Hand-over after the visit to the university's planetary robotics lab

They need a planetary rover prototype with a robot arm. It will rehearse fetching sample tubes in their outdoor sand yard before the flight vehicle exists. They take two a year.

**Driving**
- 0.1 m/s, and slopes of 20° on packed sand.
- All wheels stay on the ground with a 250 mm rock under any one wheel, or under two diagonal ones. A 250 mm rock must also pass between the wheels.
- It turns about its own centre and drives sideways.
- No rubber or air may touch the ground, yet the running surface must give over rocks and recover.
- 110 kg ready to drive, so that the wheels press the sand as they would on Mars.

**Fetching**
- Tubes are 150 mm long, 23 mm across and under 0.1 kg. They lie at any angle, up to 300 mm ahead of the front wheels.
- At least eight come home, and none may fall out on the slope.
- Hand load 1 kg. Tool mount to ISO 9409-1-50-4-M6.

**Fitting in**
- Door and lift: 1.7 m wide, 2.1 m long, 2.1 m high, with wheels straight and arm stowed.
- An instrument mount at least 1.7 m up, panning a full circle.
- The yard's tracking clusters, 112 mm square on an M6 stud: one at each wheel and one high up by the instrument mount.
- 25.6 V supply, 2.5 hours at a mean 170 W.
- Dry days, blowing sand.

**People**
- Students work beside it. An emergency stop within reach of someone standing must leave rover and arm where they are.
- The lab has hand tools, a pillar drill and a small lathe. Two students should exchange a failed wheel drive in an hour.

**Price:** €120,000 works cost each.

We are a general prototype firm. We have machining, sheet metal, welding, composites, plastics and electronics in house or nearby, and suppliers for castings, mouldings, forgings, gears, springs and heat treatment.

# The design

**What the yard asks of the wheels**

I start with forces. My weight tally comes to about 126 kg, over the 110 kg asked, so I size for 126. That is 126 × 9.81 / 4 = 309 N a wheel, and 618 N when the rover stands on two diagonal wheels. On 20° the slope pulls with 423 N. On a 550 mm wheel that is 423 × 0.275 / 4 = 29 Nm each. I take 50 Nm rated and 88 Nm peak, which leaves 21 Nm a wheel for sand. The peak pull at the tread is 88 / 0.275 = 320 N.

Six wheels would press the sand less. To drive sideways all six must steer, so they need twelve actuators where four wheels need eight, and half as many tyres again. The price aim settles it: four wheels, all driven and steered. Skid steering would save four actuators, but it can't drive sideways.

A rigid metal wheel doesn't give. I make each tyre from 144 coil springs wound through one another, of 2 mm wire in 14 mm coils. Pressed down to the rim, I estimate 2% strain in the wire. Spring steel would stay bent; superelastic nickel-titanium recovers from 6%. I expect about 20 mm of sink under the normal load, to be tested.

The rim is two spun 5052 discs, 1.5 mm thick, held apart by twelve tube spacers. At eight wheels a year a spinning mandrel is cheap, and milling each rim from a 400 mm billet is not. Twelve milled clamps a side hold the springs' legs in grooves 2.1 mm wide and 1.9 mm deep. The 2 mm wire is therefore pinched by 0.1 mm, and the groove flanks carry the drive torque.

**Four wheels on the ground**

A fixed axle with a rocking one also keeps four wheels down. But a 250 mm rock under a fixed-axle wheel rolls the body by asin(250 / 1100) = 13°, and the mast with it. Two rockers joined by a differential halve the lift, and the roll is 6.5°. With rocks under two diagonal wheels each rocker turns asin(250 / 1300) = 11°; they have over 20° each way.

The differential must balance 618 × 0.65 = 402 Nm between the sides. Bevel gears of 40 mm pitch radius would see 10 kN at the teeth. A beam across the rear, with a tie rod to each rocker, works on a lever of 462 mm, so a rod carries 870 N with the rockers level, and about 900 N on the stops. Its main pieces are one routed plate, two turned rods and four bought rod ends. The price is two slots in the equipment box, where the beam swings up; printed hoods close them off.

Each rocker is two 60 × 2 mm 6061 tubes in a milled hub on tapered roller bearings. The worst bending in the front tube is at the mouth of its clamp, with 618 N on the wheel and the peak pull together: 321 + 218 = 539 Nm over 5.1 cm³, or 105 MPa. 6061-T6 yields at about 240. The rear tube has the tie rod's lug welded on. With the peak pull in reverse it sees 111 + 272 = 383 Nm there, or 75 MPa, and beside a weld 6061 yields at only about 110. That weld's fatigue life has to be worked out before release. The steering plates are welded to sleeves that are bored, slit and reamed afterwards, and the actuators' seats are faced then too, so weld distortion doesn't tilt the steering axes.

**The corners**

I put the steering axis through the middle of the tyre. Beside the tyre it would stand at least 90 + 50 = 140 mm off, and the peak pull alone would load the steering with 45 Nm of its 50. The cost is a tall leg outside the wheel, and a moment of 320 N × 0.89 m = 285 Nm on the steering bearing. A 50 × 80 × 13 cross-roller bearing is rated for 670.

No 42 mm gearhead takes that moment on its own shaft. I buy the gearmotor with brake and encoder, 434.5:1, and make the last 4:1 stage round the big bearing: sun 24, planets 24, ring 72, module 1. At peak each sun mesh carries 22 Nm / 12 mm / 3 = 610 N, so sun and planets are hobbed, case-hardened and ground in the bore. Steering and drive share these insides, which makes sixteen sets a year of one design. The motor runs at 4.12 × 1738 = 7,200 rpm at full speed.

Legs and top arms are milled from 6061. Laser-cut gussets join them, screwed up square and then reamed and dowelled as a set.

**Reaching the tube and bringing it home**

A tube lies at any angle and must end up in a rack, so the arm has six axes. From shoulder to flange it measures 410 + 208 + 106 + 106 + 62 = 892 mm. With the jaws pointing straight down at the sand it reaches 438 mm beyond the front tyres.

I buy sealed joints of 32 and 13 Nm. Carbon shells would save weight, but four shapes for ten shells a year means lay-up tooling that the price won't carry. I have them sand-cast in A356, 3.2 mm thick, with the joint seats bored. That choice, and a chassis of screwed plates, add to the excess mass.

The two fingers are geared together and have 120° vees along and across. At 3.6 Nm each finger presses with 3.6 / 2 / 0.05 = 36 N. A 1 kg load on a round stem, gripped at its centre of mass, then needs a friction coefficient of 0.12.

The rack is printed in PA12. Its ten sockets slope down 35° to the rear, so 15° is left when the rover points down a 20° slope. Their mouths are 29 mm wide and forgive a 3 mm miss. A short socket beside them lets the arm set down a tube that it took by the middle and grip it again by its end.

**Power, stops and cables**

The battery holds 512 Wh and stands inside the chassis on a belly tray, which comes out by six screws. The motor supply runs through two contactors in series. One mushroom button is on the mast, 1.12 m above the ground. That is 1.4 m from someone behind the rover and 1.0 m from someone on its right, so a second one sits in the rear panel and a third in the right panel, both 0.86 m up. A post beside the third keeps the 2 mm sheet from giving way under the hand. The three are in series: each drops both contactors, and so does a radio stop, whose hand transmitter goes with the rover but isn't in the parts list yet. The wheel brakes then close: 0.05 Nm × 1738 = 87 Nm before losses, against the 29 needed.

Two cables run to each corner inside the rocker tube. They loop over the steering between two ties, with 288 mm of cable for a span of 251 mm at the far stop. They unplug under the tube's end cap. The fan blows in through a filter, so while it runs, air leaves by the other openings and holds sand back.

Assembly goes chassis, equipment box with mast, arm, camera post, rockers, differential, corners, and the battery last. To exchange a corner, the students unplug it, cut the tie on the cable guide, take the guide out and undo eight M6 screws.

**Against the brief**

- Size: met. 1,525 mm wide over the tracking clusters, 1,850 long, 1,905 high; the door and lift allow 1,700, 2,100 and 2,100.
- Mass: missed. About 126 kg against 110, so the tyres press 15% too hard. At least 16 kg must come off, and on top of it what the stronger arm joints and their brakes will add: the chassis has to be riveted from thinner sheet, and I have to work out piece by piece where the rest can be saved.
- Speed: met on firm ground, 0.119 m/s on the tyre's free radius and 0.110 m/s with it sunk 20 mm. On sand, 9% of slip already brings that down to the 0.1 asked, so the slip has to be measured there and the gear ratio settled by it.
- 20° slope: met on torque; grip is to be tested.
- Rocks under the wheels: met. Between the wheels: met on level ground, with 278 mm under the nose cameras once the tyres have sunk 20 mm. The legs outside the wheels then clear only 198 mm, so the driver must watch rocks there.
- Turning on the spot and driving sideways: met. These need 50° and 90°; the stops are at 97°.
- Metal running surface: met. Its give and life are to be tested.
- Tube reach: met straight ahead of the arm, 438 mm. For a tube ahead of the left wheel the rover must first move sideways. Storage: met, ten tubes for the eight asked, held on the slope.
- 1 kg in the hand: missed as a steady load at full stretch. I estimate 39 Nm at the shoulder, over its rated 32 and under its peak 74, so only briefly. With a tube it is about 30, too close to 32 for an estimate to settle. The arm's first two joints can each have to carry that load, so both need a size rated above 39 Nm; its weight and price have to be worked out.
- Tool mount: met, four M6 on a 50 mm circle, with a 31.5 mm recess and a 6 mm pin hole.
- Instrument mount: met, 1.90 m for at least 1.7, ±180°.
- Tracking clusters: met, five places.
- Supply and running time: met, 25.6 V and 512 / 170 = 3.0 hours. The 2.5 asked are kept until the battery has aged to 83% of its capacity.
- Stop: the rover stays where it is. From the rover's outline a button is 0.44 m away at the front, 0.51 on the left, 0.47 on the right and 0.21 at the rear. At the right front corner the nearest is 0.93 m away, and on the left, a little behind the middle, 0.90 m. Both are a step too far, so whoever works at either place holds the radio stop's transmitter. One transmitter can't be at both, so the left side and the right front corner each need a button of their own. The buttons' places are still to be tried from all round the rover. Missed for the arm: its joints have no brakes, so it sinks slowly while its motors brake through a resistor. Stowed, its wrist rests in a cradle. All six joints need spring-applied brakes that close when the motor supply drops; these add to the mass and to the 39 Nm, and their weight and their room in the cast shells have to be worked out.
- Blowing sand: missed for the equipment box, to be tested for the rest. The box has an open air outlet and is for dry days only. With the fan off, sand can blow in there and through the deck's two cable holes, so the outlet needs a filter or a flap, and the holes need seals.
- Drive exchange in an hour: to be tested.
- Two a year: met; the special tooling is patterns, mandrels, jigs and a broach for the ring gears.
- €120,000: not costed; parts and hours have to be priced before release. Four wheels, the shared actuator, spun rims and cast shells serve it.

The model that follows doesn't have the arm's brakes, its stronger joints, the two further stop buttons, the equipment box's protection from sand or the lighter chassis. All five hold up its release: the brakes and buttons because students work beside it, the weight, the 1 kg load and the protection from sand because the lab asks for them.

design.py (build123d, millimetres) builds the pieces and their assembly, and ends with product, the parts list, where each made piece names the folder of its shop programs. Its other words: bodies: what moves as one, the first standing still; joins: how the copies of a body hold; joints: a tree, each at 0 in the pose drawn; stops: copies that meet at the end of a range; loops: pins that close a linkage; couples: gears, screws, belts and cables; rolls: how it runs on the floor; cables: drawn only; order: each copy with the way it comes from, and how far; show: about six seconds of the product at work; along: threaded on before the wire is fixed; yearly: how many are made in a year; spec: the ratings, loads, sizes and flows of such a product; drives: what moves each axis; tools: tool points with their payload; tolerances: datums, sizes and fits that matter, by piece. Part 1 of 5:

FILE: design.py
"""Sample fetch rover breadboard: four steered spring-tyre wheels on two rockers, a mast and a six-axis arm."""

from contextlib import contextmanager
from functools import cache
from math import acos, asin, atan2, copysign, cos, degrees, hypot, pi, radians, sin, tan

from build123d import *


# ---- Layout: the nose points to -y, the rover's left is +x
WHEELBASE, TRACK, TYRE_D = 1300, 1100, 550
AXLE_Z = TYRE_D / 2
SIDES = {"right": -1, "left": 1}
ENDS = {"front": -1, "rear": 1}
FIT, TUBE_FIT, PRINT_FIT = 0.04, 0.2, 0.3  # the play in a bore: of a machined pilot, of drawn tube, and where the bore is printed
LEAD_IN, EDGE_BREAK = 0.6, 0.3  # the cut edges of plates and milled pieces are broken; small pieces are tumbled
CLAMP_GAP, TIGHT = 0.2, 0.02  # what stays open so that screws clamp a bearing ring, and the interference of a pressed dowel
PITCH = {3: 0.5, 4: 0.7, 5: 0.8, 6: 1, 8: 1.25, 10: 1.5}
CLEAR = {3: 3.4, 4: 4.5, 5: 5.5, 6: 6.6, 8: 9, 10: 11}

# ---- Wheel: z runs inboard from its middle plane
SPRINGS, WIRE_D, COIL_D, COIL_TURNS = 144, 2, 14, 12
TYRE_W, SHOULDER_R, CROWN_R = 180, 46, 140  # the radii are those of a spring's axis
HOOK_CIRCLE, HOOK_LENGTH, HOOK_HOLE, PINCH = 380, 6, 2.2, 0.1
COMB_D, GROOVE_W, GROOVE_DEPTH, RING_RIB_W = 382, WIRE_D + 0.1, WIRE_D - PINCH, 14  # the underside of a bead clamp
RIM_HALF, RIM_D, RIM_SHEET, SPIN_R = 80, 400, 1.5, 6
RING_OD, RING_ID, RING_T, RING_SKIN = 410, 330, 8, 2.5
RING_CIRCLE, RING_SCREWS, SEAM = 348, 12, 1
DISH_Z, DISH_FLAT_D, CONE_FLAT_D, DRAINS, DRAIN_D, DRAIN_IN = 70, 226, 136, 6, 4, 14
HUB_D, HUB_PILOT, HUB_CIRCLE, HUB_SCREWS, HUB_GRIP, HUB_FLOOR, HUB_RIM_T = 122, 80, 108, 12, 11, 17.5, 9
HUB_CAP_D, HUB_CAP_T, HUB_CAP_CIRCLE, HUB_DISC_D, HUB_DISC_T = 52, 1.5, 44, DISH_FLAT_D - 2, 1
SPACER_D, SPACER_WALL, DRUM_SHEET, DRUM_GAP = 10, 3, 0.5, 0.5
SPACER_HALF = RIM_HALF - RIM_SHEET

# ---- Actuator: z runs from the top of its housing toward the output
HEAD_D, HEAD_CIRCLE, HEAD_SCREWS, HEAD_COUNTER = 100, 90, 10, 4.5
MODULE, SUN_TEETH, PLANET_TEETH, RING_TEETH, PLANETS, BACKLASH = 1, 24, 24, 72, 3, 0.06
ORBIT = MODULE * (SUN_TEETH + PLANET_TEETH) / 2
STAGE_RATIO, GEARHEAD_RATIO = 1 + RING_TEETH / SUN_TEETH, 434.5  # 1738:1 in all
PLATE_T, TEETH_Z, TEETH_W, RING_SPIGOT, END_PLAY = 7, 8, 10, 2, 0.2
BEARING_Z, OUTPUT_Z, CASE_TOP, FLANGE_TOP, FLANGE_D = 28, 41, 46, 53, 64
MAIN_BORE, MAIN_OD, MAIN_SHOULDERS = 50, 80, (57, 72)  # RB5013: its static moment rating is 670 Nm, and a wheel's peak pull gives 285 Nm
SEAL_BORE, SEAL_OD, SEAL_W, RACE_W = 58, 68, 4, 5.5
OUTPUT_PILOT, OUTPUT_CIRCLE, OUTPUT_PAIR, OUTPUT_DOWEL, OUTPUT_DOWEL_CIRCLE, DOWEL_GRIP = 22, 38, 20, 6, 32, 8
OUTPUT_SLIP = OUTPUT_DOWEL + FIT  # takes up the scatter of the dowels' centres, so that any actuator takes any hub or plate
PIN_D, PIN_LENGTH, BUSH_D, BUSH_BORE = 8, 18, 10, 8.02  # pressed into 10 H7, a bush to ISO 3547 has a bore of 7.99 to 8.055
PIN_JOURNAL, PIN_SEAT = PIN_D - FIT, PIN_D + 0.03  # 0.03 to 0.1 of play in the bush, and a press fit in the carrier
SUN_BORE, SUN_HUB_D, SUN_LENGTH, SUN_KEY, SUN_KEY_TOP = 12, 21, 20, 4, 7.8  # key DIN 6885, 4 x 4
GEARHEAD_D, GEARHEAD_PILOT, GEARHEAD_CIRCLE, MOTOR_D = 42, 24, 35, 32
MOTOR_Z, BRAKE_Z, ENCODER_Z, TAIL_Z = -56, -113, -131, -138
HOUSING_BORE, HOUSING_CIRCLE, HOUSING_SCREWS, HOUSING_NECK = 48, 57, 12, 16
STEER_D, STEER_LENGTH, STEER_FOOT_D, STEER_FOOT_T, STEER_PILOT, STEER_CIRCLE, STEER_SCREWS = 66, 129, 86, 20, 62, 76, 12
DRIVE_D, DRIVE_LENGTH, DRIVE_FOOT_D, DRIVE_FOOT_T, DRIVE_PILOT, DRIVE_CIRCLE, DRIVE_SCREWS = 86, 115, 114, 7, 84, 100, 8
SENSOR_TEETH, POT_TEETH, POT_BACKLASH, SENSOR_GEAR_Z, SENSOR_GEAR_W = 84, 54, 0.15, OUTPUT_Z + RACE_W, 4
POT_X, POT_Z, POT_BUSH, POT_FLOOR, LOBE_R, LOBE_TOP, LOBE_LID = MODULE * (SENSOR_TEETH + POT_TEETH) / 2, 13, 10, 3, 31, 51, 1
EAR_Z, EAR_T, EAR_ANGLES = 32, 2.5, (-45, 45)
STEER_RANGE, STOP_PIN, STOP_PIN_R, STOP_PIN_Z, STOP_PIN_GRIP = 97, 10, 56, 39, 16  # the steering's end stops
STOP_ANGLE = 180 - STEER_RANGE - degrees(asin(STOP_PIN / STOP_PIN_R))

# ---- Leg: measured outboard from the steering axis
LEG_IN, LEG_T, LEG_W, LEG_TOP = 110, 25, 80, 700
LEG_FOOT_T, LEG_WEB, CHANNEL_W, COVER_T = 10, 5, 56, 1.5
TOP_ARM_END, TOP_ARM_D, TROUGH_FLOOR, WELL_FLOOR, TOP_RECESS = 203, 116, 4, 13, 9
GUSSET_T, GUSSET_LOW, GUSSET_TIP = 3, 619, 206
GUSSET_SCREWS = [(122.5, -68), (122.5, -40), (122.5, -12), (135, 12.5), (165, 12.5), (195, 12.5)]  # outboard, and above the leg's top
GUSSET_DOWELS, GUSSET_DOWEL = [(122.5, -54), (122.5, -26), (150, 12.5), (180, 12.5)], (5, 12)
WEDGE_SCREWS, TOP_COVER_FROM, TOP_COVER_T, TOP_COVER_SCREW = [(182, -13), (151, -49)], 36, 3, ((70, 180), 32)
COVER_SCREWS, COVER_SEAM, COVER_JOINT, EDGE_Y = (90, 195, 300), 250, 0.2, 34
LEG_BAND, LEG_BAND_H = (298, 339), 1.5
LEG_DRAIN = 3
HARNESS_D, LEAD_D, PAIR = 5, 2.5, 2.6  # a corner's two cables lie PAIR to either side of their way
GLAND_D, GLAND_H, GLAND_TAIL, GLAND_PAIR, GLAND_X, GLAND_LEAD = 20, 13, 3, 3.5, 86, -6  # for an M20 cut-out
GLAND_HOLE = GLAND_D + 0.3
JUNCTION_X, JUNCTION_SCREWS = 105, (72, 138)
MOUNT_D, MOUNT_H, MARKER_SPAN = 84, 52, 100

# ---- Rockers and differential
ROCKER_X, PIVOT_Z, ROCKER_RISE, ROCKER_RANGE = 415, 615, 26.5, (-21.1, 20.6)
TUBE_D, TUBE_WALL, TUBE_FROM, TUBE_TO, DOWEL_AT, DOWEL_D, DOWEL_LENGTH = 60, 2, 62, 786, 78, 8, 70
SOCKET_D, SOCKET_RELIEF = TUBE_D + TUBE_FIT, (54, 47)  # a lightening bore goes on under the tube's end
SLEEVE_D, SLEEVE_HALF, SLEEVE_LUG, SLEEVE_DROP, SLEEVE_SLIT, SLEEVE_SCREWS = 70, 48, 10, 43, 2, (-34, 0, 34)
SLEEVE_PAD, SEAT_FROM, SEAT_STOCK = 6, -64, 1  # the sleeve is thicker under the weld, and the actuator's seat is faced after welding
TUBE_CAP_D, TUBE_CAP_T, TUBE_CAP_SCREW = 66, 2, TUBE_TO - 10
COUPLER, COUPLER_SCREW = (24, 44, 16), 17
CABLE_IN, CABLE_OUT, CABLE_HOLE, CABLE_TIE_AT, TUBE_TIES = 230, 690, 16, 178, {"right": 530, "left": 370}
PLATE_ROOT_W, PLATE_END_D, STEER_PLATE_T, STEER_PLATE_GRIP, SADDLE_D = 54, 76, 26, 19, SLEEVE_D + FIT
PLATE_WAY_Z, PLATE_HOLE_AT, PLATE_HOLE_D = 14, 0.37, 14
GUIDE_BED, GUIDE_DEPTH, GUIDE_BEND, GUIDE_T, GUIDE_TIE_Z, GUIDE_SCREW = 1, 35, 3 * HARNESS_D, 4, 8.5, 13
LOOP_RISE, LOOP_CROWN, LOOP_BELLY, LOOP_FOOT_Z = (-82, 57, 949), (-10, 25, 986), (81, 57, 864), 760  # the steering's cable loop: outboard, toward the tube's end, and up
PIVOT_D, PIVOT_HALF, PIVOT_RECESS, PIVOT_CAP_CIRCLE, PIVOT_CAP_FLOOR = 100, 38, 3, 68, 6
TAPER_BORE, TAPER_OD, TAPER_W, TAPER_CUP, TAPER_SEATS = 30, 55, 17, 13, (-11, 9)  # 32006 X to ISO 355, the cups' backs on a spacer
TAPER_CAGE_ROOM = 52  # the least abutment bore at the front face of a 32006 X cup, where its cage stands out
AXLE_D, AXLE_BORE, AXLE_FLANGE_D, AXLE_FLANGE_T, AXLE_END = 40, 18, 112, 8, 41
LOCKNUT_D, LOCKNUT_H = 44, 10.7  # GUK M30x1.5: two full turns of the axle's thread stand out of its nylon ring
AXLE_SEAL_OD, AXLE_SEAL_W, AXLE_RACE_BORE, AXLE_RACE_W = 52, 7, 35, 17
LUG_AT, LUG_DROP, LUG_T, LUG_R = 525, 65, 26, 38
SOCKET_END, SOCKET_HALF, CLAMP_FROM, CLAMP_SCREWS, CLAMP_DROP, CLAMP_HALF, CLAMP_SLIT = 146, 35, 90, (103, 133), 44, 15, 3
CLAMP_FOOT, CLAMP_ROOT = CLAMP_DROP + 10, 11
SAW_D, SAW_DROP = 100, -76
ROD_D, ROD_FROM, BALL_D, BALL_HALF, BALL_NECK = 20, 34, 22, 10.5, 14
HARD_WASHER_D, HARD_WASHER_T = 25, 4  # DIN 7349
ROD_SEAT = BALL_HALF + HARD_WASHER_T
BEAM_FRONT, BEAM_T, BEAM_WEB, BEAM_BOSS_D, BEAM_END_D = 483, 24, 4, 64, 30
# At rest a tie rod's top leans 10 degrees to the rear, so that it leans 21 forward on one stop and 20 back on the other
ROD_Y = BEAM_FRONT - ROD_SEAT
ROD_RUN = Vector(0, LUG_AT, -LUG_DROP).rotate(Axis.X, ROCKER_RISE) - Vector(0, ROD_Y, 0)
ROD_SPAN = ROD_RUN.length
BEAM_WINDOW, BEAM_WINDOWS, BEAM_POCKETS, BEAM_FLANGE = (40, 14), (130, 185, 240, 295), ((42, 78), (102, 390)), 6.5
BEAM_BORE, BEAM_OD, BEAM_SHOULDER, BEAM_BEARING_W = 20, 47, 41, 20.6  # 3204 to DIN 628
KEEPER, KEEPER_SCREWS = (80, 58, 3), (30, 14)
BEAM_BACK = BEAM_FRONT + BEAM_T + CLAMP_GAP
STUB_CIRCLE, STUB_FLANGE_T, STUB_NECK = 48, 8, 28
BEAM_RANGE, JAW_PAD, JAW_H, JAW_GRIP, JAW_SCREWS = 25.5, (62, 78), 45, 20, [(18, 56), (48, 68)]

# ---- Body
BODY_HALF, NOSE_Y, CHASSIS_REAR, TAIL_Y = 270, -390, 456, 690
CHASSIS_HALF, END_T, SIDE_T, POST, FRONT_POCKET = 80, 10, 6, 20, 6
BELLY_Z, DECK_Z, DECK_T, BOX_H = PIVOT_Z - CHASSIS_HALF, PIVOT_Z + CHASSIS_HALF, 3, 220
BOX_Z = DECK_Z + DECK_T
PANEL_T, FRONT_PANEL_T, LID_T = 2, 6, 1.5
POST_X, POST_YS = BODY_HALF - SIDE_T - POST / 2, (NOSE_Y + END_T + POST / 2, CHASSIS_REAR - END_T - POST / 2)
END_SCREW_ZS, SIDE_SCREW_ZS = (-58, -20, 20, 58), (-40, 40)
BULKHEAD_Y, BULKHEAD_T, AXLE_SCREW_ZS, BULKHEAD_SCREW_X = 35, 10, (-32, 0, 32), 215
BULKHEAD_HOLE, BULKHEAD_HOLE_AT = 44, (218, 36)
BOX_POST_X, BOX_POST_YS = BODY_HALF - PANEL_T - POST / 2, (NOSE_Y + FRONT_PANEL_T + POST / 2, 410, TAIL_Y - PANEL_T - POST / 2)
BOX_END_ZS, BOX_SIDE_ZS = (45, 175), (30, 190)
POST_HOLE, POST_HOLE_PITCH, POST_HOLES = 14, 18, 6  # they lighten the box's posts, which the panels brace
DECK_SCREW_X, BEAM_SLOT, BEAM_SLOT_X, BEAM_SLOT_H = 120, (BEAM_FRONT - 25, BEAM_FRONT + BEAM_T + 25), 90, 100  # the panels leave 25 mm of finger room round the beam
NOSE_SCREW_XS = (-DECK_SCREW_X, 240)  # the deck's front screws stand clear of the front plate's pockets, in a rib and in its solid end
HOOD_Y, HOOD_T, HOOD_LOW, HOOD_SCREW = sum(BEAM_SLOT) / 2, 2, 20, 22
FAN_AT, FAN_SIZE, FAN_T, GUARD_T, FAN_HOLES = (-208, 97), 120, 25, 6, 105  # a 120 mm fan's standard hole square
GLAND_Y, GLAND_Z, GROMMET_HOLE, GROMMET_BORE = 40, 80, 22, 16
NOSE_GROMMET_AT, TAIL_GROMMET_AT, MAST_GROMMET_AT, TIE_MOUNT_AT = (-337, 28), (600, 150), (135, 150), (-223, 207)
MAIN_SWITCH_AT, CHARGE_AT, RESET_AT, PANEL_HOLE = (60, 110), (140, 110), (-160, 110), 22
REAR_STOP_AT, RIGHT_STOP_AT, STOP_POST_Y = (-10, 160), (-115, 160), -80  # the post backs the right panel beside its stop button
BATTERY, BATTERY_Y, BATTERY_FEET = (220, 180, 90), 250, (90, 70)
BOARD, BOARD_AT, BOARD_HOLES, BOARD_LIFT, BOARD_T = (150, 100), (0, 260), (70, 45), 10, 1.6
TERMINALS = {"battery": (-48, 41), "contactors": (-48, 6), "dump": (64, 8), "logic": (26, 40), "fan": (46, 43),
             "drive 1": (-50, -43), "drive 2": (-25, -43), "arm": (0, -43), "drive 3": (25, -43), "drive 4": (50, -43)}
# Units on the deck: length, width, height, and where they stand
DRIVE_UNIT, DRIVE_UNIT_AT = (80, 100, 40), (120, 75)
COMPUTER, COMPUTER_AT = (170, 125, 60), (0, -250)
IMU, IMU_AT = (45, 45, 25), (0, -110)
STOP_RELAY, STOP_RELAY_AT = (45, 100, 70), (-170, 290)
CONVERTER, CONVERTER_AT = (60, 100, 30), (170, 290)
CONTACTOR, CONTACTORS_AT = (45, 58, 73), [(-80, 400), (-200, 400)]
UNIT_EAR, UNIT_EAR_T, CLINCH_HOLE = 7, 3, 5.4
DECK_WAYS, DECK_WAY_D = [(0, 385), (-195, -300)], 40
CRADLE, CRADLE_AT, CRADLE_T, CRADLE_SCREWS = (222, 204), (-100, 135), 6, [(-55, -91), (55, -91), (-101, 70), (101, 70)]
DRIVER_WAY, DRIVER_WINDOW = 12, (16, 74)
CRADLE_DEPTH, CRADLE_WALL, CRADLE_PLAY, CRADLE_FLANKS = 158, 3.5, 0.3, (32, 96)  # the flanks of its saddle rise at these angles from the front
# The rack is let into the lid; its sockets slope down to the rear
SAMPLE_D, RACK_BORE, RACK_FUNNEL, RACK_PITCH, RACK_SLOPE, RACK_FOOT = 23, 24, 2.5, 30, 35, 4
RACK_X, RACK_ROWS, RACK_MOUTH, RACK_DEPTH, REGRIP_AT, REGRIP_TURN, REGRIP_DEPTH = -50, (-295, -160), 46, 112, (-190, -330), -40, 45
RACK_PLATE, RACK_OPENING = ((-225, 45), (-335, -40)), ((-130, 30), (-280, -56))

# ---- Camera post, boom and mast
PROFILE, PROFILE_SLOT, SLOT_FLOOR, SLOT_LIP, PROFILE_CORE = 30, 8, 6, 2.2, 6.8  # 30 x 30 slot 8 profile
POST_FOOT, POST_LENGTH, POST_SCREW_ZS = 390, 378, (-50, 50)
RAIL_BACK, RAIL_LENGTH, CAMERA_PLATE_AT, TARGET_AT, TARGET_FOOT = 80, 380, 238, 25, 8
ACTION_X, ACTION_Y, CAMERA_PLATE_T, BRACKET_HOLE, RAIL_SCREW = 44, 22, 4, 18, 12
TRIPOD, ACTION_TURNS = (6.35, 1.27), (-90, 20)  # the tripod thread 1/4-20 UNC
BOOM_POST_FOOT, BOOM_POST_LENGTH, BOOM_LENGTH = 720, 390, 315
AERIAL_POST_X, AERIAL_POST_LENGTH = -75, 570
STRUT_OUT, STRUT_DOWN, STRUT_T, ANTENNA_OUT = 180, 90, 4, 275
RADIO_BOX, RADIO_BOX_ZS = (72, 60, 180), (230, 350)
MAST_X, MAST_OFF, MAST_D, MAST_WALL, MAST_FOOT, MAST_TOP = 200, 42, 50, 2, 730, 1757
FOOT_Z, FOOT_H, FOOT_SCREWS, SADDLE_Z = 738, 40, (26, 11), 895
STEREO_BASE, STEREO_Y, STEREO_BAR_T, STEREO_SCREW_X, CAMERA_FEET = 170, -48, 6, 12, 10
STOP_Z, TILT_CLAMP_Z, TILT_DROP, TILT_OUT, WHIP_Z, RADIO_Z = 1120, 1345, 62, 66, 1435, 1492
WHIP_TURN, STOP_BOX_X = 150, (24, 84)
HEAD_LOW, HEAD_HIGH, HEAD_NOSE, HEAD_MARKER_Z, HEAD_SCREW_ZS = -72, 6, 66, -22, (-54, -12)
TIE_W, TIE_T, TIE_PULL, MAST_TIE_Z, BOOM_TIES = 4.8, 1.2, 0.1, 1368, (100, 205)
PAN_SIZE, PAN_H, PAN_HORN, PAN_FEET, PAN_CIRCLE, PAN_SPARE_CIRCLE, PAN_PLATE_T = 58, 112, 20, 24, 32, 58, 6
TILT_POSE, TILT_FACE, TILT_HORN, TILT_LUG, TILT_WALL = 35, 30, 8, 7, 5

# ---- Arm: z runs along each link, and the pitch axes lie along y
ARM_AT, ARM_MOUNT_CIRCLE, ARM_MOUNT_T, ARM_MOUNT_H = (-183, -45), 102, 8, 22
BASE_NECK_D, COLLAR_D, COLLAR_Z, COLLAR_SCREWS = 80, 94, 36, (45, 135, 225, 315)
ARM_BASE, ARM_SHOULDER, ARM_UPPER, ARM_FORE, ARM_WRIST, ARM_FLANGE = 156, 128, 410, 208, 106, 62
ARM_POSE, ARM_CLEAR = (-5, 77, 137, 0, -120, 0), (-5, 55, 120, 0, -120, 0)  # stowed, and just out of the cradle
ARM_LIMITS = (None, 128, 147, None, 120, None)
LARGE_D, SMALL_D, SHELL_WALL, JOINT_RING, SPIGOT, SHELL_SCREW_IN, SHELL_SCREWS = 92, 72, 4, 22, 16, 8, (25, 155, 205, 335)
ELBOW_RIM, ELBOW_BACK, UPPER_BACK, WRIST_BACK, SHELL_SKIN, SHELL_CROWN = -19, 48, -95, 55, 3.2, 5
GATE_W, GATE_LENGTH, GATE_Y = 12, 30, -44.5  # the flat inside the upper arm from which its gate is milled off
# Rows of a shell: distance from the pitch axis, near and far side, half width, fullness
SHOULDER_ROWS = [(0, -18, 46, 45, 2.4), (44, -18, 46, 43, 2.2), (100, -46, 46, 46, 2), (117, -46, 46, 46, 2)]
UPPER_ROWS = [(0, -93, -42, 45, 2.4), (150, -87, -45, 24, 2), (260, -87, -45, 24, 2), (410, -93, -42, 45, 2.4)]
FORE_ROWS = [(0, -18, 46, 45, 2.4), (85, -10, 40, 27, 2), (176, -36, 36, 36, 2), (197, -36, 36, 36, 2)]
WRIST_ROWS = [(0, 12, 53, 35, 2.4), (35, 14, 52, 33, 2.2), (80, -36, 36, 36, 2), (95, -36, 36, 36, 2)]
TOOL_PLATE_T, TOOL_WAY, TOOL_WELL, FLANGE_T = 8, 12, 38, 8
FLANGE_RECESS = 68
PLUG_D, PLUG_DROP = 5, 14
TOOL_CIRCLE, TOOL_RECESS = 50, 31.5  # ISO 9409-1-50-4-M6
WRIST_CAMERA_Y, WRIST_CAMERA_SCREW = 68, 14
FINGER_TEETH, PINION_TEETH, FINGER_GEAR_W, FINGER_T, FINGER_LENGTH, FINGER_OPEN = 28, 18, 6, 8, 50, 45
FINGER_Y, PINION_Z, FINGER_PIN, FINGER_SCREW = MODULE * FINGER_TEETH / 2, 28, 5, 8
GRIP_ANGLE, GRIP_HALF, GRIP_FROM, GRIP_TO, VEE_ANGLE, VEE_HALF = 7, 9, 31, 62, 120, 8  # the jaws' grooves are parallel on a tube at this opening
PINION_W, PINION_BORE, PINION_KEY, PINION_KEY_TOP = 5, 8, 2, 5
FINGER_Z = PINION_Z + MODULE * (FINGER_TEETH + PINION_TEETH) / 2
SLOT_HALF, CHEEK_OUT, FRAME_BASE, GRIP_FLANGE, TARGET_STEM, TARGET_SCREW = 7.15, 12, 5, 12, 6, (8, 24)
GRIP_GEAR_END, GRIP_STAGE_END, GRIP_MOTOR_END = 22, 30, 60  # the servo's strain wave gear, planetary stage and motor
FIDUCIAL, FIDUCIAL_AT = 42, (-36, 84)

# ---- Materials and finishes
ALU, SHEET_ALU, HARD_ALU, PROFILE_ALU, CAST_ALU = "aluminium 6061-T6", "aluminium 5052-H32", "aluminium 7075-T6", "aluminium 6063-T6", "aluminium A356"
STEEL, GEAR_STEEL, PIN_STEEL, STAINLESS, NYLON = "alloy steel 42CrMo4", "case-hardening steel 16MnCr5", "bearing steel 100Cr6", "stainless steel 303", "PA12"
SILVER, BLACK, WHITE, BLUE, RING_BLUE, GREEN = "aluminium", "black paint", "white paint", "#1c35a8 paint", "#16437e paint", "#3fcf6c paint"
X, Y, Z = Vector(1, 0, 0), Vector(0, 1, 0), Vector(0, 0, 1)
CUT = Mode.SUBTRACT


# ======== The parts list: each piece enters itself, with its holes and its turned section

PIECES, ON_BENCH = {}, []


def listed(name, entry):
    def enter(function):
        @cache
        def make():
            ON_BENCH.append(make)
            part = function()
            ON_BENCH.pop()
            return part

        make.name, make.entry, make.holes, make.sections = name, entry, [], []
        return make

    return enter


def made(name, material, finish, **more):
    return listed(name, {"folder": name.lower().replace(" ", "_"), "material": material, "finish": finish, **more})


def bought(name, what, finish, grams, **more):
    return listed(name, {"bought": what, "finish": finish, "grams": grams, **more})


# ======== Features


def polar(r, angle, z=0):
    return Vector(r * cos(radians(angle)), r * sin(radians(angle)), z)


def circle_of(d, count, z=0, start=0):
    return [polar(d / 2, start + 360 * k / count, z) for k in range(count)]


def grid(xs, ys, zs):
    xs, ys, zs = (v if isinstance(v, (tuple, list)) else (v,) for v in (xs, ys, zs))
    return [Vector(x, y, z) for x in xs for y in ys for z in zs]


def both(half, middle=0):
    return (middle - half, middle + half)


def outline(points):
    """A closed sketch; a third number rounds that corner."""
    with BuildSketch() as sketch:
        Polygon(*[p[:2] for p in points], align=None)
        for x, y, r in (p for p in points if len(p) == 3):
            fillet(sketch.vertices().sort_by_distance((x, y, 0))[0], r)
    return sketch.sketch


def raise_sketch(sketch, z0, z1, on=Plane.XY, mode=Mode.ADD):
    extrude(on.offset(z0) * sketch, z1 - z0, dir=on.z_dir, mode=mode)


def prism(points, z0, z1, on=Plane.XY, mode=Mode.ADD):
    raise_sketch(outline(points), z0, z1, on, mode)


def block(xs, ys, zs, r=0, on=Plane.XY, mode=Mode.ADD):
    corners = [(xs[0], ys[0]), (xs[1], ys[0]), (xs[1], ys[1]), (xs[0], ys[1])]
    prism([(*c, r) if r else c for c in corners], *zs, on, mode)


def boss(d, z0, z1, at=((0, 0),), on=Plane.XY, mode=Mode.ADD):
    with BuildSketch() as sketch:
        with Locations(*[tuple(p)[:2] for p in at]):
            Circle(d / 2)
    raise_sketch(sketch.sketch, z0, z1, on, mode)


def turned(points, on=Plane.XY, mode=Mode.ADD):
    """A section of (diameter, z) corners, revolved; a third number chamfers that corner."""
    corners, section = [Vector(p[0] / 2, p[1]) for p in points], []
    for k, (p, c) in enumerate(zip(points, corners)):
        section += [c + (corners[n % len(points)] - c).normalized() * p[2] for n in (k - 1, k + 1)] if len(p) == 3 else [c]
    section = [(c.X, c.Y) for c in section]
    revolve(on.location * (Plane.XZ * outline(section)), Axis(on.origin, on.z_dir), mode=mode)
    ON_BENCH[-1].sections.append(section)


def sleeve(bore, outside, z0, z1, chamfer=0):
    corners = [(bore, z0), (outside, z0), (outside, z1), (bore, z1)]
    turned([(*c, chamfer) if chamfer and c[0] else c for c in corners])


def socket_bore(d, floor, mouth, on=Plane.XY):
    turned([(0, floor), (d, floor), (d, mouth - copysign(LEAD_IN, mouth - floor)), (d + 2 * LEAD_IN, mouth), (0, mouth)], on, CUT)


def holes(points, out, d, depth, tap=0, ream=0, length=0, sink=0, counter=None, point=0):
    """Holes that open toward out. The first length of each is tapped or reamed; sink and counter widen the mouth; a blind one ends in the drill's point."""
    wide, length = tap or ream or d, length or depth
    if counter:
        mouth = [(counter[0], 0), (counter[0], counter[1]), (wide, counter[1])]
    else:
        mouth = [(sink, 0), (wide, (sink - wide) / 2)] if sink else [(wide, 0)]
    foot = [(wide, length), (d, length), (d, depth)] if length < depth else [(wide, depth)]
    tip = depth + (d / 2 / tan(radians(point / 2)) if point else 0)
    with BuildPart(mode=Mode.PRIVATE) as cutter:
        revolve(Plane.XZ * outline([(0, 0), *[(w / 2, -z) for w, z in mouth + foot], (0, -tip)]), Axis.Z)
    with Locations(*[Plane(p, z_dir=out).location for p in points]):
        add(cutter.part, mode=CUT)
    piece = ON_BENCH[-1]
    for p in map(Vector, points):
        piece.holes.append(dict(at=p, out=Vector(out), d=d, depth=depth, tap=tap, ream=ream, length=length, sink=sink, counter=counter, point=point))
        if tap and "bought" in piece.entry:
            thread(False, tap, p, p - Vector(out) * length)


def thread(male, d, start, end, pitch=None):
    ON_BENCH[-1].entry.setdefault("threads", []).append({"male": male, "d": d, "pitch": pitch or PITCH[d], "from": list(start), "to": list(end)})


def tapped(points, out, m, length, through=False, run_out=3):
    holes(points, out, round(m - PITCH[m], 1), length if through else length + run_out * PITCH[m], tap=m, length=length, point=0 if through else 118)


def cleared(points, out, m, depth, sunk=False, counter=0):
    holes(points, out, CLEAR[m], depth, sink=2.25 * m if sunk else 0, counter=(1.5 * m + 2, counter) if counter else None)


def dowelled(points, out, d, length, tight=False, through=False):
    holes(points, out, round(d, 1) - 0.2, length + 0.6 * (not through), ream=d - TIGHT * tight, length=length, point=0 if through else 180)


@cache
def gear(teeth, tip=1, root=1.25, backlash=BACKLASH):
    """Involute teeth at 20 degrees, one of them on +x."""
    r = MODULE * teeth / 2
    base, low, high = r * cos(radians(20)), r - root * MODULE, r + tip * MODULE
    involute = lambda q: tan(acos(base / q)) - acos(base / q)
    half = lambda q: degrees((pi * MODULE / 2 - backlash) / (2 * r) + involute(r) - involute(max(q, base)))
    start, step = max(base, low), 360 / teeth
    with BuildSketch() as sketch:
        with BuildLine():
            with BuildLine(mode=Mode.PRIVATE) as tooth:
                for side in (-1, 1):
                    ThreePointArc(*[polar(q, side * half(q)) for q in (start, (start + high) / 2, high)])
                    if low < base:
                        Line(polar(low, side * half(low)), polar(base, side * half(base)))
                ThreePointArc(polar(high, -half(high)), polar(high, 0), polar(high, half(high)))
                ThreePointArc(polar(low, half(low)), polar(low, step / 2), polar(low, step - half(low)))
            add([edge.rotate(Axis.Z, k * step) for k in range(teeth) for edge in tooth.edges()])
        make_face()
    return sketch.sketch


# ======== Standard parts; screws in tapped metal go in with medium-strength threadlocker

HEADS = {  # head diameter, head height and socket of each size
    "ISO4762": {3: (5.5, 3, 2.5), 4: (7, 4, 3), 5: (8.5, 5, 4), 6: (10, 6, 5), 8: (13, 8, 6), 10: (16, 10, 8)},
    "ISO7380": {3: (5.7, 1.65, 2), 4: (7.6, 2.2, 2.5), 5: (9.5, 2.75, 3), 6: (10.5, 3.3, 4)},
    "ISO10642": {3: (6.72, 1.86, 2), 4: (8.96, 2.48, 2.5), 5: (11.2, 3.1, 3)},
}
NUTS = {"ISO10511 M4": (4, 7, 3.2), "ISO10511 M6": (6, 10, 5.2), "ISO4035 M10": (10, 16, 5), "ISO4035 M10x0.75": (10, 16, 5)}
WASHER_T = 2


@cache
def screw(kind, standard, d, length):
    @listed(f"{kind} M{d}x{length}", {"bought": f"{standard} M{d}x{length}", "finish": "stainless steel"})
    def make_screw():
        head, high, socket = HEADS[standard][d]
        top = 0 if standard == "ISO10642" else high
        crown = {"ISO4762": [(d, 0), (head, 0), (head, high, d / 10)], "ISO10642": [(d, -high), (head, 0)],
                 "ISO7380": [(d, 0), (head, 0), (0.9 * head, 0.4 * high), (0.45 * head, high)]}[standard]
        with BuildPart() as part:
            turned([(0, -length), (d, -length, 0.12 * d), *crown, (0, top)])
            with BuildSketch(Plane.XY.offset(top)):
                RegularPolygon(socket / 2, 6, major_radius=False)
            extrude(amount=-0.55 * high, mode=CUT)
        return part.part

    return make_screw


def cap(d, length):
    return screw("Cap screw", "ISO4762", d, length)


def button(d, length):
    return screw("Button screw", "ISO7380", d, length)


def sunk(d, length):
    return screw("Countersunk screw", "ISO10642", d, length)


@cache
def nut(standard):
    @listed(f"Nut {standard.split()[1]}", {"bought": standard, "finish": "stainless steel"})
    def make_nut():
        d, flats, high = NUTS[standard]
        with BuildPart() as part:
            with BuildSketch():
                RegularPolygon(flats / 2, 6, major_radius=False)
                Circle(d / 2, mode=CUT)
            extrude(amount=high)
            if "ISO10511" in standard:  # the collar round the nylon insert
                turned([(d, high), (0.94 * flats, high), (0.8 * flats, high + 1.8), (d, high + 1.8)])
        return part.part

    return make_nut


@cache
def dowel(d, length):
    @listed(f"Dowel {d}x{length}", {"bought": f"ISO2338 {d}x{length}", "finish": "stainless steel"})
    def make_dowel():
        with BuildPart() as part:
            sleeve(0, d, 0, length, d / 10)
        return part.part

    return make_dowel


@bought("Large washer", "large washer ISO 7093, 8.4 x 24 x 2", "stainless steel", 6)
def make_large_washer():
    with BuildPart() as part:
        sleeve(8.4, 24, 0, WASHER_T)
    return part.part


@bought("Hard washer", "heavy washer DIN 7349, 10.5 x 25 x 4, hardened to 300 HV", "zinc steel", 13)
def make_hard_washer():
    with BuildPart() as part:
        sleeve(10.5, HARD_WASHER_D, 0, HARD_WASHER_T)
    return part.part


@listed("Clinch nut", {"bought": "CLINCH M4"})
def make_clinch_nut():
    with BuildPart() as part:
        turned([(4, -0.9), (CLINCH_HOLE, -0.9), (CLINCH_HOLE, 0), (7.9, 0), (7.9, 2), (4, 2)])
    return part.part


@listed("Tapping screw", {"bought": "TAPPING 2.9x9.5", "finish": "stainless steel"})
def make_tapping_screw():
    with BuildPart() as part:
        turned([(0, -9.5), (0.6, -9.5), (2.9, -7.2), (2.9, 0), (5.5, 0), (5.5, 1.4), (3.6, 2.4), (0, 2.4)])
    return part.part


def bearing(name, what, bore, outside, width, split, grams, cup=None):
    """The inner and the outer ring of a bought bearing; a tapered bearing's cup is the narrower."""

    def ring(which, small, large, wide):
        @bought(f"{name} {which} ring", what, "steel", grams / 2)
        def make_ring():
            with BuildPart() as part:
                sleeve(small, large, 0, wide, 0.3)
            return part.part

        return make_ring

    return ring("inner", bore, split, width), ring("outer", split + 0.06, outside, cup or width)


make_main_inner, make_main_outer = bearing("Main bearing", "cross-roller bearing RB5013, 50 x 80 x 13", MAIN_BORE, MAIN_OD, OUTPUT_Z - BEARING_Z, 64, 270)
make_taper_inner, make_taper_outer = bearing("Rocker bearing", "tapered roller bearing 32006 X, 30 x 55 x 17", TAPER_BORE, TAPER_OD, TAPER_W, 46, 170, TAPER_CUP)
make_beam_inner, make_beam_outer = bearing("Beam bearing", "sealed double-row angular contact ball bearing 3204, 20 x 47 x 20.6", BEAM_BORE, BEAM_OD, BEAM_BEARING_W, 33, 160)


# ======== Wheel

RING_HOLES = lambda z: circle_of(RING_CIRCLE, RING_SCREWS, z)
HOOK_HOLES = lambda z: circle_of(HOOK_CIRCLE, SPRINGS, z, 180 / SPRINGS)
HUB_HOLES = lambda z: circle_of(HUB_CIRCLE, HUB_SCREWS, z)
HUB_CAP_HOLES = lambda z: circle_of(HUB_CAP_CIRCLE, 4, z)
OUTPUT_HOLES = lambda z: [p for start in both(OUTPUT_PAIR, 45) for p in circle_of(OUTPUT_CIRCLE, 4, z, start)]
OUTPUT_DOWELS = lambda z: circle_of(OUTPUT_DOWEL_CIRCLE, 2, z)
HEAD_HOLES = lambda z: circle_of(HEAD_CIRCLE, HEAD_SCREWS, z, 180 / HEAD_SCREWS)
HOUSING_HOLES = lambda z: circle_of(HOUSING_CIRCLE, HOUSING_SCREWS, z)
GEARHEAD_HOLES = lambda z: circle_of(GEARHEAD_CIRCLE, 4, z, 45)
STEER_HOLES = lambda z: circle_of(STEER_CIRCLE, STEER_SCREWS, z, 15)
DRIVE_HOLES = lambda z: circle_of(DRIVE_CIRCLE, DRIVE_SCREWS, z, 22.5)
HUB_Z = DRIVE_LENGTH + OUTPUT_Z - LEG_IN


def spring_path(steps=8):
    """One spring as it lies in the tyre: a coil arched from rim to rim, with a straight leg and a hook at each end."""
    top, half = ((size - COIL_D - WIRE_D) / 2 for size in (TYRE_D, TYRE_W))
    crown = asin((half - SHOULDER_R) / (CROWN_R - SHOULDER_R))
    pitch = (CROWN_R * crown + SHOULDER_R * (pi / 2 - crown)) / (COIL_TURNS / 2 + 0.25)
    coil = []
    for k in range(COIL_TURNS * steps + 1):
        turns = k / steps - COIL_TURNS / 2 + 0.25
        on_crown = max(-crown, min(crown, turns * pitch / CROWN_R))
        lean = on_crown + (turns * pitch - CROWN_R * on_crown) / SHOULDER_R
        centre = X * (top - CROWN_R) + Vector(cos(on_crown), 0, sin(on_crown)) * (CROWN_R - SHOULDER_R)
        across = polar(COIL_D / 2, 90 + 360 * turns)
        coil.append(centre + Vector(cos(lean), 0, sin(lean)) * (SHOULDER_R + across.X) + Y * across.Y)
    lie = RIM_HALF + WIRE_D / 2
    leg = lambda way: [Vector(r, 0, way * z) for r, z in ((RIM_D / 2 + WIRE_D, lie), (HOOK_CIRCLE / 2, lie), (HOOK_CIRCLE / 2, lie - HOOK_LENGTH))]
    return leg(-1)[::-1] + coil + leg(1)


@bought("Tyre spring", "superelastic nickel-titanium coil spring with hooked legs: wire 2, coil 14, 12 turns", "blackened steel", 13, flexible=True)
def make_tyre_spring():
    """Each is wound through its two neighbours, and together they are the tyre. Pressed down to the rim, the wire is strained 2% of the 6% that it recovers from."""
    # The round wire is drawn six-sided and in short straights
    path = spring_path()
    runs = [(b - a).normalized() for a, b in zip(path, path[1:])]
    corners = [path[0] + p for p in circle_of(WIRE_D, 6)]
    sections = [Wire.make_polygon(corners)]
    for p, run, onward in zip(path[1:], runs, runs[1:] + runs[-1:]):
        corners = [c + run * ((p - c).dot(run + onward) / run.dot(run + onward)) for c in corners]
        sections.append(Wire.make_polygon(corners))
    with BuildPart() as part:
        add(Solid.make_loft(sections, ruled=True), clean=False)
    return part.part


def spun_rim(flat_d, depth):
    """A spun disc: a flat middle, a cone and a flat rim. The mandrel's face is at z = 0, and the sheet lies under it."""
    rim_r = RING_ID / 2 - 4
    shift = RIM_SHEET * tan(atan2(depth, rim_r - flat_d / 2) / 2)
    with BuildPart() as part:
        section = outline([(HUB_PILOT / 2 + 0.15, 0), (flat_d / 2, 0, SPIN_R), (rim_r, depth, SPIN_R + RIM_SHEET), (RIM_D / 2, depth), (RIM_D / 2, depth - RIM_SHEET),
                           (rim_r + shift, depth - RIM_SHEET, SPIN_R), (flat_d / 2 + shift, -RIM_SHEET, SPIN_R + RIM_SHEET), (HUB_PILOT / 2 + 0.15, -RIM_SHEET)])
        revolve(Plane.XZ * section, Axis.Z)
        cleared(HUB_HOLES(0) + RING_HOLES(depth), Z, 5, RIM_SHEET)
        holes(HOOK_HOLES(depth), Z, HOOK_HOLE, RIM_SHEET)
        slope = Vector(rim_r - flat_d / 2, 0, depth).normalized()
        for k in range(DRAINS):  # sand that gets into the rim runs out by these
            at, out = (v.rotate(Axis.Z, 360 * k / DRAINS) for v in (Vector(rim_r, 0, depth) - slope * DRAIN_IN, slope.cross(Y)))
            holes([at + out * 0.2], out, DRAIN_D, RIM_SHEET + 0.4)
    return part.part


@made("Wheel dish", SHEET_ALU, SILVER)
def make_wheel_dish():
    return spun_rim(DISH_FLAT_D, RIM_HALF - DISH_Z - RIM_SHEET)


@made("Wheel cone", SHEET_ALU, SILVER)
def make_wheel_cone():
    return spun_rim(CONE_FLAT_D, RIM_HALF + DISH_Z - RIM_SHEET)


@made("Hub disc", SHEET_ALU, SILVER)
def make_hub_disc():
    """It doubles the flat middle of the dish under the hub screws."""
    with BuildPart() as part:
        sleeve(HUB_PILOT + 0.4, HUB_DISC_D, 0, HUB_DISC_T)
        cleared(HUB_HOLES(HUB_DISC_T), Z, 5, HUB_DISC_T)
    return part.part


GROOVE_FROM = COMB_D / 2 - GROOVE_W
GROOVE_ANGLES = [360 * (k + 0.5) / SPRINGS - 180 / RING_SCREWS for k in range(SPRINGS // RING_SCREWS)]


@made("Bead clamp", ALU, RING_BLUE)
def make_bead_clamp():
    """Twelve make a ring. The legs of twelve springs lie in the grooves of its comb, whose flanks keep them from rocking about their hooks:
    the wheel's peak torque, on the 24 springs nearest the ground, puts 55 N on a flank. The grooves' floors keep the hooks in."""
    under, half = RING_T - RING_SKIN, 180 / RING_SCREWS
    apex = X * (SEAM / 2 / sin(radians(half)))
    with BuildPart() as part:
        turned([(RING_ID, 0), (RIM_D, 0), (RIM_D, under), (RING_OD, under), (RING_OD, RING_T), (RING_ID, RING_T)])
        prism([(p.X, p.Y) for p in (apex, apex + polar(RING_OD, -half), apex + polar(RING_OD, half))], 0, RING_T, mode=Mode.INTERSECT)
        with BuildSketch() as pockets:
            Circle(COMB_D / 2)
            Circle(RING_ID / 2 + RING_SKIN, mode=CUT)
            Rectangle(RING_OD, RING_RIB_W, mode=CUT)
            fillet(pockets.vertices(), 6.5)
        extrude(amount=under, mode=CUT)
        with BuildSketch():
            with Locations(*[Rot(0, 0, angle) * Pos(RIM_D / 2, 0) for angle in GROOVE_ANGLES]):
                SlotCenterToCenter(RIM_D - 2 * GROOVE_FROM, GROOVE_W)
        extrude(amount=GROOVE_DEPTH, mode=CUT)
        cleared(RING_HOLES(0)[:1], -Z, 5, RING_T)
    return part.part


@made("Rim spacer", ALU, SILVER)
def make_rim_spacer():
    with BuildPart() as part:
        sleeve(SPACER_D - 2 * SPACER_WALL, SPACER_D, *both(SPACER_HALF))
        for way in (Z, -Z):
            tapped([way * SPACER_HALF], way, 5, 10)
    return part.part


@made("Rim drum", SHEET_ALU, SILVER)
def make_rim_drum():
    """Half of the twelve-sided shell that keeps sand and stones out of the rim."""
    step = 360 / RING_SCREWS

    def skin(r):
        flat = RING_CIRCLE / 2 * cos(radians(step / 2)) + r
        corners = [polar(flat / cos(radians(step / 2)), step * (k + 0.5)) for k in range(RING_SCREWS // 2)]
        return [(flat, DRUM_GAP), *[(c.X, c.Y, r) for c in corners], (-flat, DRUM_GAP)]

    with BuildPart() as part:
        prism(skin(SPACER_D / 2 + DRUM_SHEET) + skin(SPACER_D / 2)[::-1], *both(SPACER_HALF - DRUM_GAP))
    return part.part


RACE_SEAT = MAIN_BORE + 0.03


@made("Wheel hub", HARD_ALU, SILVER)
def make_wheel_hub():
    seat, pilot = DISH_Z - RIM_SHEET - HUB_Z, OUTPUT_PILOT - FIT
    with BuildPart() as part:
        turned([(0, -3), (pilot, -3, 0.5), (pilot, 0), (RACE_SEAT, 0, 0.5), (RACE_SEAT, RACE_W), (SEAL_OD, RACE_W), (HUB_PILOT + 6, seat - HUB_RIM_T), (HUB_D, seat - HUB_RIM_T, 0.5),
                (HUB_D, seat, 0.5), (HUB_PILOT, seat), (HUB_PILOT, seat + 4, 0.5), (HUB_PILOT - 6, seat + 4, 0.5), (HUB_PILOT - 6, HUB_FLOOR), (0, HUB_FLOOR)])
        cleared(OUTPUT_HOLES(HUB_FLOOR), Z, 6, HUB_FLOOR, counter=HUB_FLOOR - HUB_GRIP)
        dowelled(OUTPUT_DOWELS(0), -Z, OUTPUT_SLIP, DOWEL_GRIP + 0.5)
        tapped(HUB_HOLES(seat), Z, 5, HUB_RIM_T, through=True)
        tapped(HUB_CAP_HOLES(HUB_FLOOR), Z, 3, 7.5)
    return part.part


@made("Hub cap", SHEET_ALU, SILVER)
def make_hub_cap():
    with BuildPart() as part:
        boss(HUB_CAP_D, 0, HUB_CAP_T)
        cleared(HUB_CAP_HOLES(HUB_CAP_T), Z, 3, HUB_CAP_T)
    return part.part


# ======== Actuator: a bought gearmotor with three planetary stages, and a fourth stage of the maker's own, packed with grease

GEARMOTOR = "planetary gearmotor: 32 mm brushed DC motor 24 V 60 W with EMI filter, 3-stage gearbox 434.5:1, spring-applied brake 0.05 Nm, MR encoder"
TEETH_TOP = TEETH_Z + TEETH_W


@bought("Gearhead", GEARMOTOR, "steel", 400)
def make_gearhead():
    with BuildPart() as part:
        turned([(15.1, MOTOR_Z), (GEARHEAD_D, MOTOR_Z, 1), (GEARHEAD_D, 0, 0.5), (GEARHEAD_PILOT - FIT, 0), (GEARHEAD_PILOT - FIT, 2, 0.3), (15.1, 2)])
        tapped(GEARHEAD_HOLES(0), Z, 4, 8)
    return part.part


@bought("Gearhead shaft", GEARMOTOR, "steel", 60)
def make_gearhead_shaft():
    top = TEETH_Z + SUN_LENGTH
    with BuildPart() as part:
        turned([(0, MOTOR_Z + 10), (15, MOTOR_Z + 10), (15, TEETH_Z), (SUN_BORE, TEETH_Z), (SUN_BORE, top, 0.5), (0, top)])
        block((0, SUN_KEY_TOP - 0.2), both(SUN_KEY / 2), (TEETH_Z, top - 0.5))
    return part.part


@bought("Motor stator", GEARMOTOR, "blackened steel", 125)
def make_motor_stator():
    with BuildPart() as part:
        sleeve(26.1, MOTOR_D, BRAKE_Z, MOTOR_Z)
    return part.part


@bought("Motor rotor", GEARMOTOR, "copper", 155)
def make_motor_rotor():
    with BuildPart() as part:
        turned([(0, TAIL_Z + 2), (6, TAIL_Z + 2), (6, BRAKE_Z + 0.2), (26, BRAKE_Z + 0.2), (26, MOTOR_Z - 0.2), (6, MOTOR_Z - 0.2), (6, MOTOR_Z + 9.5), (0, MOTOR_Z + 9.5)])
    return part.part


@bought("Motor brake", GEARMOTOR, "zinc steel", 60)
def make_motor_brake():
    with BuildPart() as part:
        sleeve(6.1, MOTOR_D, ENCODER_Z, BRAKE_Z)
    return part.part


@bought("Motor encoder", GEARMOTOR, "black plastic", 10)
def make_motor_encoder():
    with BuildPart() as part:
        turned([(0, TAIL_Z), (30, TAIL_Z, 1), (30, ENCODER_Z), (6.1, ENCODER_Z), (6.1, TAIL_Z + 1.5), (0, TAIL_Z + 1.5)])
    return part.part


@made("Motor plate", ALU, BLACK)
def make_motor_plate():
    rim = TEETH_Z + RING_SPIGOT
    with BuildPart() as part:
        turned([(GEARHEAD_PILOT, 0, 0.3), (GEARHEAD_D + 1, 0), (GEARHEAD_D + 1, -2), (HOUSING_BORE - FIT, -2, 0.5), (HOUSING_BORE - FIT, 0), (HEAD_D, 0, 0.3),
                (HEAD_D, rim, 0.3), (MAIN_OD, rim, 0.4), (MAIN_OD, PLATE_T), (GEARHEAD_PILOT, PLATE_T)])
        cleared(GEARHEAD_HOLES(PLATE_T), Z, 4, PLATE_T, sunk=True)
        cleared(HOUSING_HOLES(PLATE_T), Z, 5, PLATE_T, sunk=True)
        tapped(HEAD_HOLES(rim), Z, 4, rim, through=True)
    return part.part


@made("Planet thrust plate", "phosphor bronze", "bronze")
def make_planet_thrust_plate():
    with BuildPart() as part:
        sleeve(GEARHEAD_PILOT, MAIN_OD - 1, 0, TEETH_Z - PLATE_T - END_PLAY)
    return part.part


RING_SPACE = lambda: gear(RING_TEETH, tip=1.25, root=0.85, backlash=-BACKLASH).rotate(Axis.Z, 180 / RING_TEETH)


@made("Ring gear", STEEL, BLACK)
def make_ring_gear():
    # So few rings are wire-cut where there is such a machine; here the teeth are broached
    low, high, bore, spigot = TEETH_Z + RING_SPIGOT, TEETH_TOP - RING_SPIGOT, MODULE * (RING_TEETH - 2), MAIN_OD - FIT
    with BuildPart() as part:
        turned([(bore, TEETH_Z), (spigot, TEETH_Z, 0.3), (spigot, low), (HEAD_D, low, 0.3), (HEAD_D, high, 0.3), (spigot, high), (spigot, TEETH_TOP, 0.3), (bore, TEETH_TOP)])
        raise_sketch(RING_SPACE(), TEETH_Z, TEETH_TOP, mode=CUT)
        cleared(HEAD_HOLES(high), Z, 4, high - low)
    return part.part


def toothed(teeth, z0, z1, backlash=BACKLASH):
    """Cuts the gaps between the teeth out of a turned blank."""
    with BuildSketch() as gaps:
        Circle(MODULE * (teeth / 2 + 2))
        add(gear(teeth, tip=1.05, backlash=backlash), mode=CUT)
    raise_sketch(gaps.sketch, z0, z1, mode=CUT)

@made("Sun gear", GEAR_STEEL, "steel")
def make_sun_gear():
    tip = MODULE * (SUN_TEETH + 2)
    with BuildPart() as part:
        turned([(SUN_BORE + FIT, 0, 0.3), (tip, 0), (tip, TEETH_W), (SUN_HUB_D, TEETH_W), (SUN_HUB_D, SUN_LENGTH, 0.5), (SUN_BORE + FIT, SUN_LENGTH, 0.3)])
        toothed(SUN_TEETH, 0, TEETH_W)
        block((0, SUN_KEY_TOP), both(SUN_KEY / 2), (0, SUN_LENGTH), mode=CUT)
    return part.part


@made("Planet gear", GEAR_STEEL, "steel")
def make_planet_gear():
    tip = MODULE * (PLANET_TEETH + 2)
    with BuildPart() as part:
        turned([(BUSH_D, 0, 0.3), (tip, 0), (tip, TEETH_W), (BUSH_D, TEETH_W, 0.3)])
        toothed(PLANET_TEETH, 0, TEETH_W)
    return part.part


@bought("Planet bush", "wrapped bush ISO 3547, 8 x 10 x 10, steel-backed bronze and PTFE", "bronze", 2)
def make_planet_bush():
    with BuildPart() as part:
        sleeve(BUSH_BORE, BUSH_D + TIGHT, 0, TEETH_W, 0.2)
    return part.part


@made("Planet pin", PIN_STEEL, "steel")
def make_planet_pin():
    with BuildPart() as part:
        turned([(0, 0), (PIN_JOURNAL, 0, LEAD_IN), (PIN_JOURNAL, TEETH_W), (PIN_SEAT, TEETH_W), (PIN_SEAT, PIN_LENGTH, LEAD_IN), (0, PIN_LENGTH)])
    return part.part


@made("Planet carrier", STEEL, "blackened steel")
def make_planet_carrier():
    """Its journal ends short of the bearing's face, so that the output's screws clamp the inner ring."""
    low, top, disc, shoulder = TEETH_TOP + END_PLAY, OUTPUT_Z - CLAMP_GAP, 2 * (ORBIT + PIN_D), MAIN_SHOULDERS[0]
    with BuildPart() as part:
        turned([(OUTPUT_PILOT, low, 0.5), (disc, low, 0.5), (disc, BEARING_Z - 1, 0.3), (shoulder, BEARING_Z - 1), (shoulder, BEARING_Z), (MAIN_BORE + 0.01, BEARING_Z),
                (MAIN_BORE + 0.01, top, 0.5), (OUTPUT_PILOT, top, 0.5)])
        dowelled(circle_of(2 * ORBIT, PLANETS, low), -Z, PIN_D, PIN_LENGTH - TEETH_W)
        dowelled(OUTPUT_DOWELS(top), Z, OUTPUT_DOWEL, DOWEL_GRIP, tight=True)
        tapped(OUTPUT_HOLES(top), Z, 6, 10.5, run_out=2)
    return part.part


@made("Bearing clamp ring", ALU, SILVER)
def make_bearing_clamp_ring():
    """Its land stands on the ring gear outside the teeth, and its face 1 mm over the planets."""
    land, bore = MODULE * (RING_TEETH + 3.5), MAIN_SHOULDERS[1]
    with BuildPart() as part:
        turned([(land, TEETH_TOP), (MAIN_OD - FIT, TEETH_TOP, 0.3), (MAIN_OD - FIT, BEARING_Z, 0.4), (bore, BEARING_Z), (bore, TEETH_TOP + 1), (land, TEETH_TOP + 1)])
    return part.part


SEAL_Z = OUTPUT_Z + END_PLAY


@made("Bearing case", ALU, BLACK)
def make_bearing_case():
    face, lip = TEETH_TOP - RING_SPIGOT + CLAMP_GAP, SEAL_BORE + 2
    with BuildPart() as part:
        turned([(MAIN_OD, face, 0.4), (HEAD_D, face, 0.3), (HEAD_D, CASE_TOP, 0.3), (lip, CASE_TOP), (lip, SEAL_Z + SEAL_W), (SEAL_OD, SEAL_Z + SEAL_W), (SEAL_OD, OUTPUT_Z, 0.5), (MAIN_OD, OUTPUT_Z)])
        cleared(HEAD_HOLES(CASE_TOP), Z, 4, CASE_TOP - face, counter=HEAD_COUNTER)
        for ear, stop in zip(EAR_ANGLES, both(STOP_ANGLE)):
            tapped([polar(HEAD_D / 2, ear, EAR_Z)], polar(1, ear), 3, 6.5)
            dowelled([polar(HEAD_D / 2, stop, STOP_PIN_Z)], polar(1, stop), STOP_PIN, DOWEL_GRIP, tight=True)
    return part.part


@bought("Output seal", "PTFE rotary lip seal 58 x 68 x 4", "dark grey plastic", 8, material="PTFE")
def make_output_seal():
    # Its lip presses on the race; it is drawn as it lies there
    with BuildPart() as part:
        turned([(SEAL_BORE + 4, 0), (SEAL_OD + 0.1, 0), (SEAL_OD + 0.1, SEAL_W, 0.5), (SEAL_BORE + 0.06, SEAL_W), (SEAL_BORE + 0.06, SEAL_W - 1)])
    return part.part


@made("Seal race", "stainless steel 420", "stainless steel")
def make_seal_race():
    """Hardened and plunge-ground for the seal's lip. It is pressed on the hub or flange, and its end bears on the bearing's inner ring."""
    with BuildPart() as part:
        turned([(MAIN_BORE, 0, 0.2), (SEAL_BORE, 0, LEAD_IN), (SEAL_BORE, RACE_W, 0.2), (MAIN_BORE, RACE_W, 0.5)])
    return part.part


@made("Steering housing", ALU, SILVER)
def make_steering_housing():
    bore, neck = STEER_PILOT - 4, STEER_LENGTH - HOUSING_NECK
    with BuildPart() as part:
        turned([(bore, -3), (STEER_PILOT - FIT, -3, 0.5), (STEER_PILOT - FIT, 0), (STEER_FOOT_D, 0, 0.5), (STEER_FOOT_D, STEER_FOOT_T, 1),
                (STEER_D, STEER_FOOT_T), (STEER_D, STEER_LENGTH, 0.5), (HOUSING_BORE, STEER_LENGTH, 0.5), (HOUSING_BORE, neck), (bore, neck - 5)])
        cleared(STEER_HOLES(0), -Z, 4, STEER_FOOT_T)
        tapped(HOUSING_HOLES(STEER_LENGTH), Z, 5, 10)
    return part.part


@made("Drive housing", ALU, SILVER)
def make_drive_housing():
    bore, neck = DRIVE_PILOT - 4, DRIVE_LENGTH - HOUSING_NECK
    with BuildPart() as part:
        turned([(bore, -2.5), (DRIVE_PILOT - FIT, -2.5, 0.5), (DRIVE_PILOT - FIT, 0), (DRIVE_FOOT_D, 0, 0.5), (DRIVE_FOOT_D, DRIVE_FOOT_T, 0.5), (DRIVE_D, DRIVE_FOOT_T), (DRIVE_D, 72), (STEER_D, 84),
                (STEER_D, DRIVE_LENGTH, 0.5), (HOUSING_BORE, DRIVE_LENGTH, 0.5), (HOUSING_BORE, neck), (STEER_D - 8, neck - 5), (STEER_D - 8, 82), (bore, 69)])
        cleared(DRIVE_HOLES(0), -Z, 5, DRIVE_FOOT_T)
        tapped(HOUSING_HOLES(DRIVE_LENGTH), Z, 5, 10)
    return part.part


@made("Steering flange", HARD_ALU, SILVER)
def make_steering_flange():
    tip, pilot, top = MODULE * (SENSOR_TEETH + 2), OUTPUT_PILOT - FIT, SENSOR_GEAR_Z + SENSOR_GEAR_W
    with BuildPart() as part:
        turned([(0, OUTPUT_Z - 3), (pilot, OUTPUT_Z - 3, 0.5), (pilot, OUTPUT_Z), (RACE_SEAT, OUTPUT_Z, 0.5), (RACE_SEAT, SENSOR_GEAR_Z), (tip, SENSOR_GEAR_Z), (tip, top),
                (FLANGE_D, top), (FLANGE_D, FLANGE_TOP, 0.3), (pilot, FLANGE_TOP), (pilot, FLANGE_TOP + 3, 0.5), (0, FLANGE_TOP + 3)])
        toothed(SENSOR_TEETH, SENSOR_GEAR_Z, top)
        cleared(OUTPUT_HOLES(FLANGE_TOP), Z, 6, FLANGE_TOP - OUTPUT_Z)
        dowelled(OUTPUT_DOWELS(FLANGE_TOP), Z, OUTPUT_SLIP, FLANGE_TOP - OUTPUT_Z, through=True)
    return part.part


LID_SCREWS = lambda z: grid(POT_X + 22, both(23), z)


def lobe():
    with BuildSketch() as sketch:
        Circle(HEAD_D / 2)
        with Locations((POT_X / 2, 0)):
            SlotCenterToCenter(POT_X, 2 * LOBE_R)
        with Locations(*LID_SCREWS(0)):
            Circle(4)
    return sketch.sketch
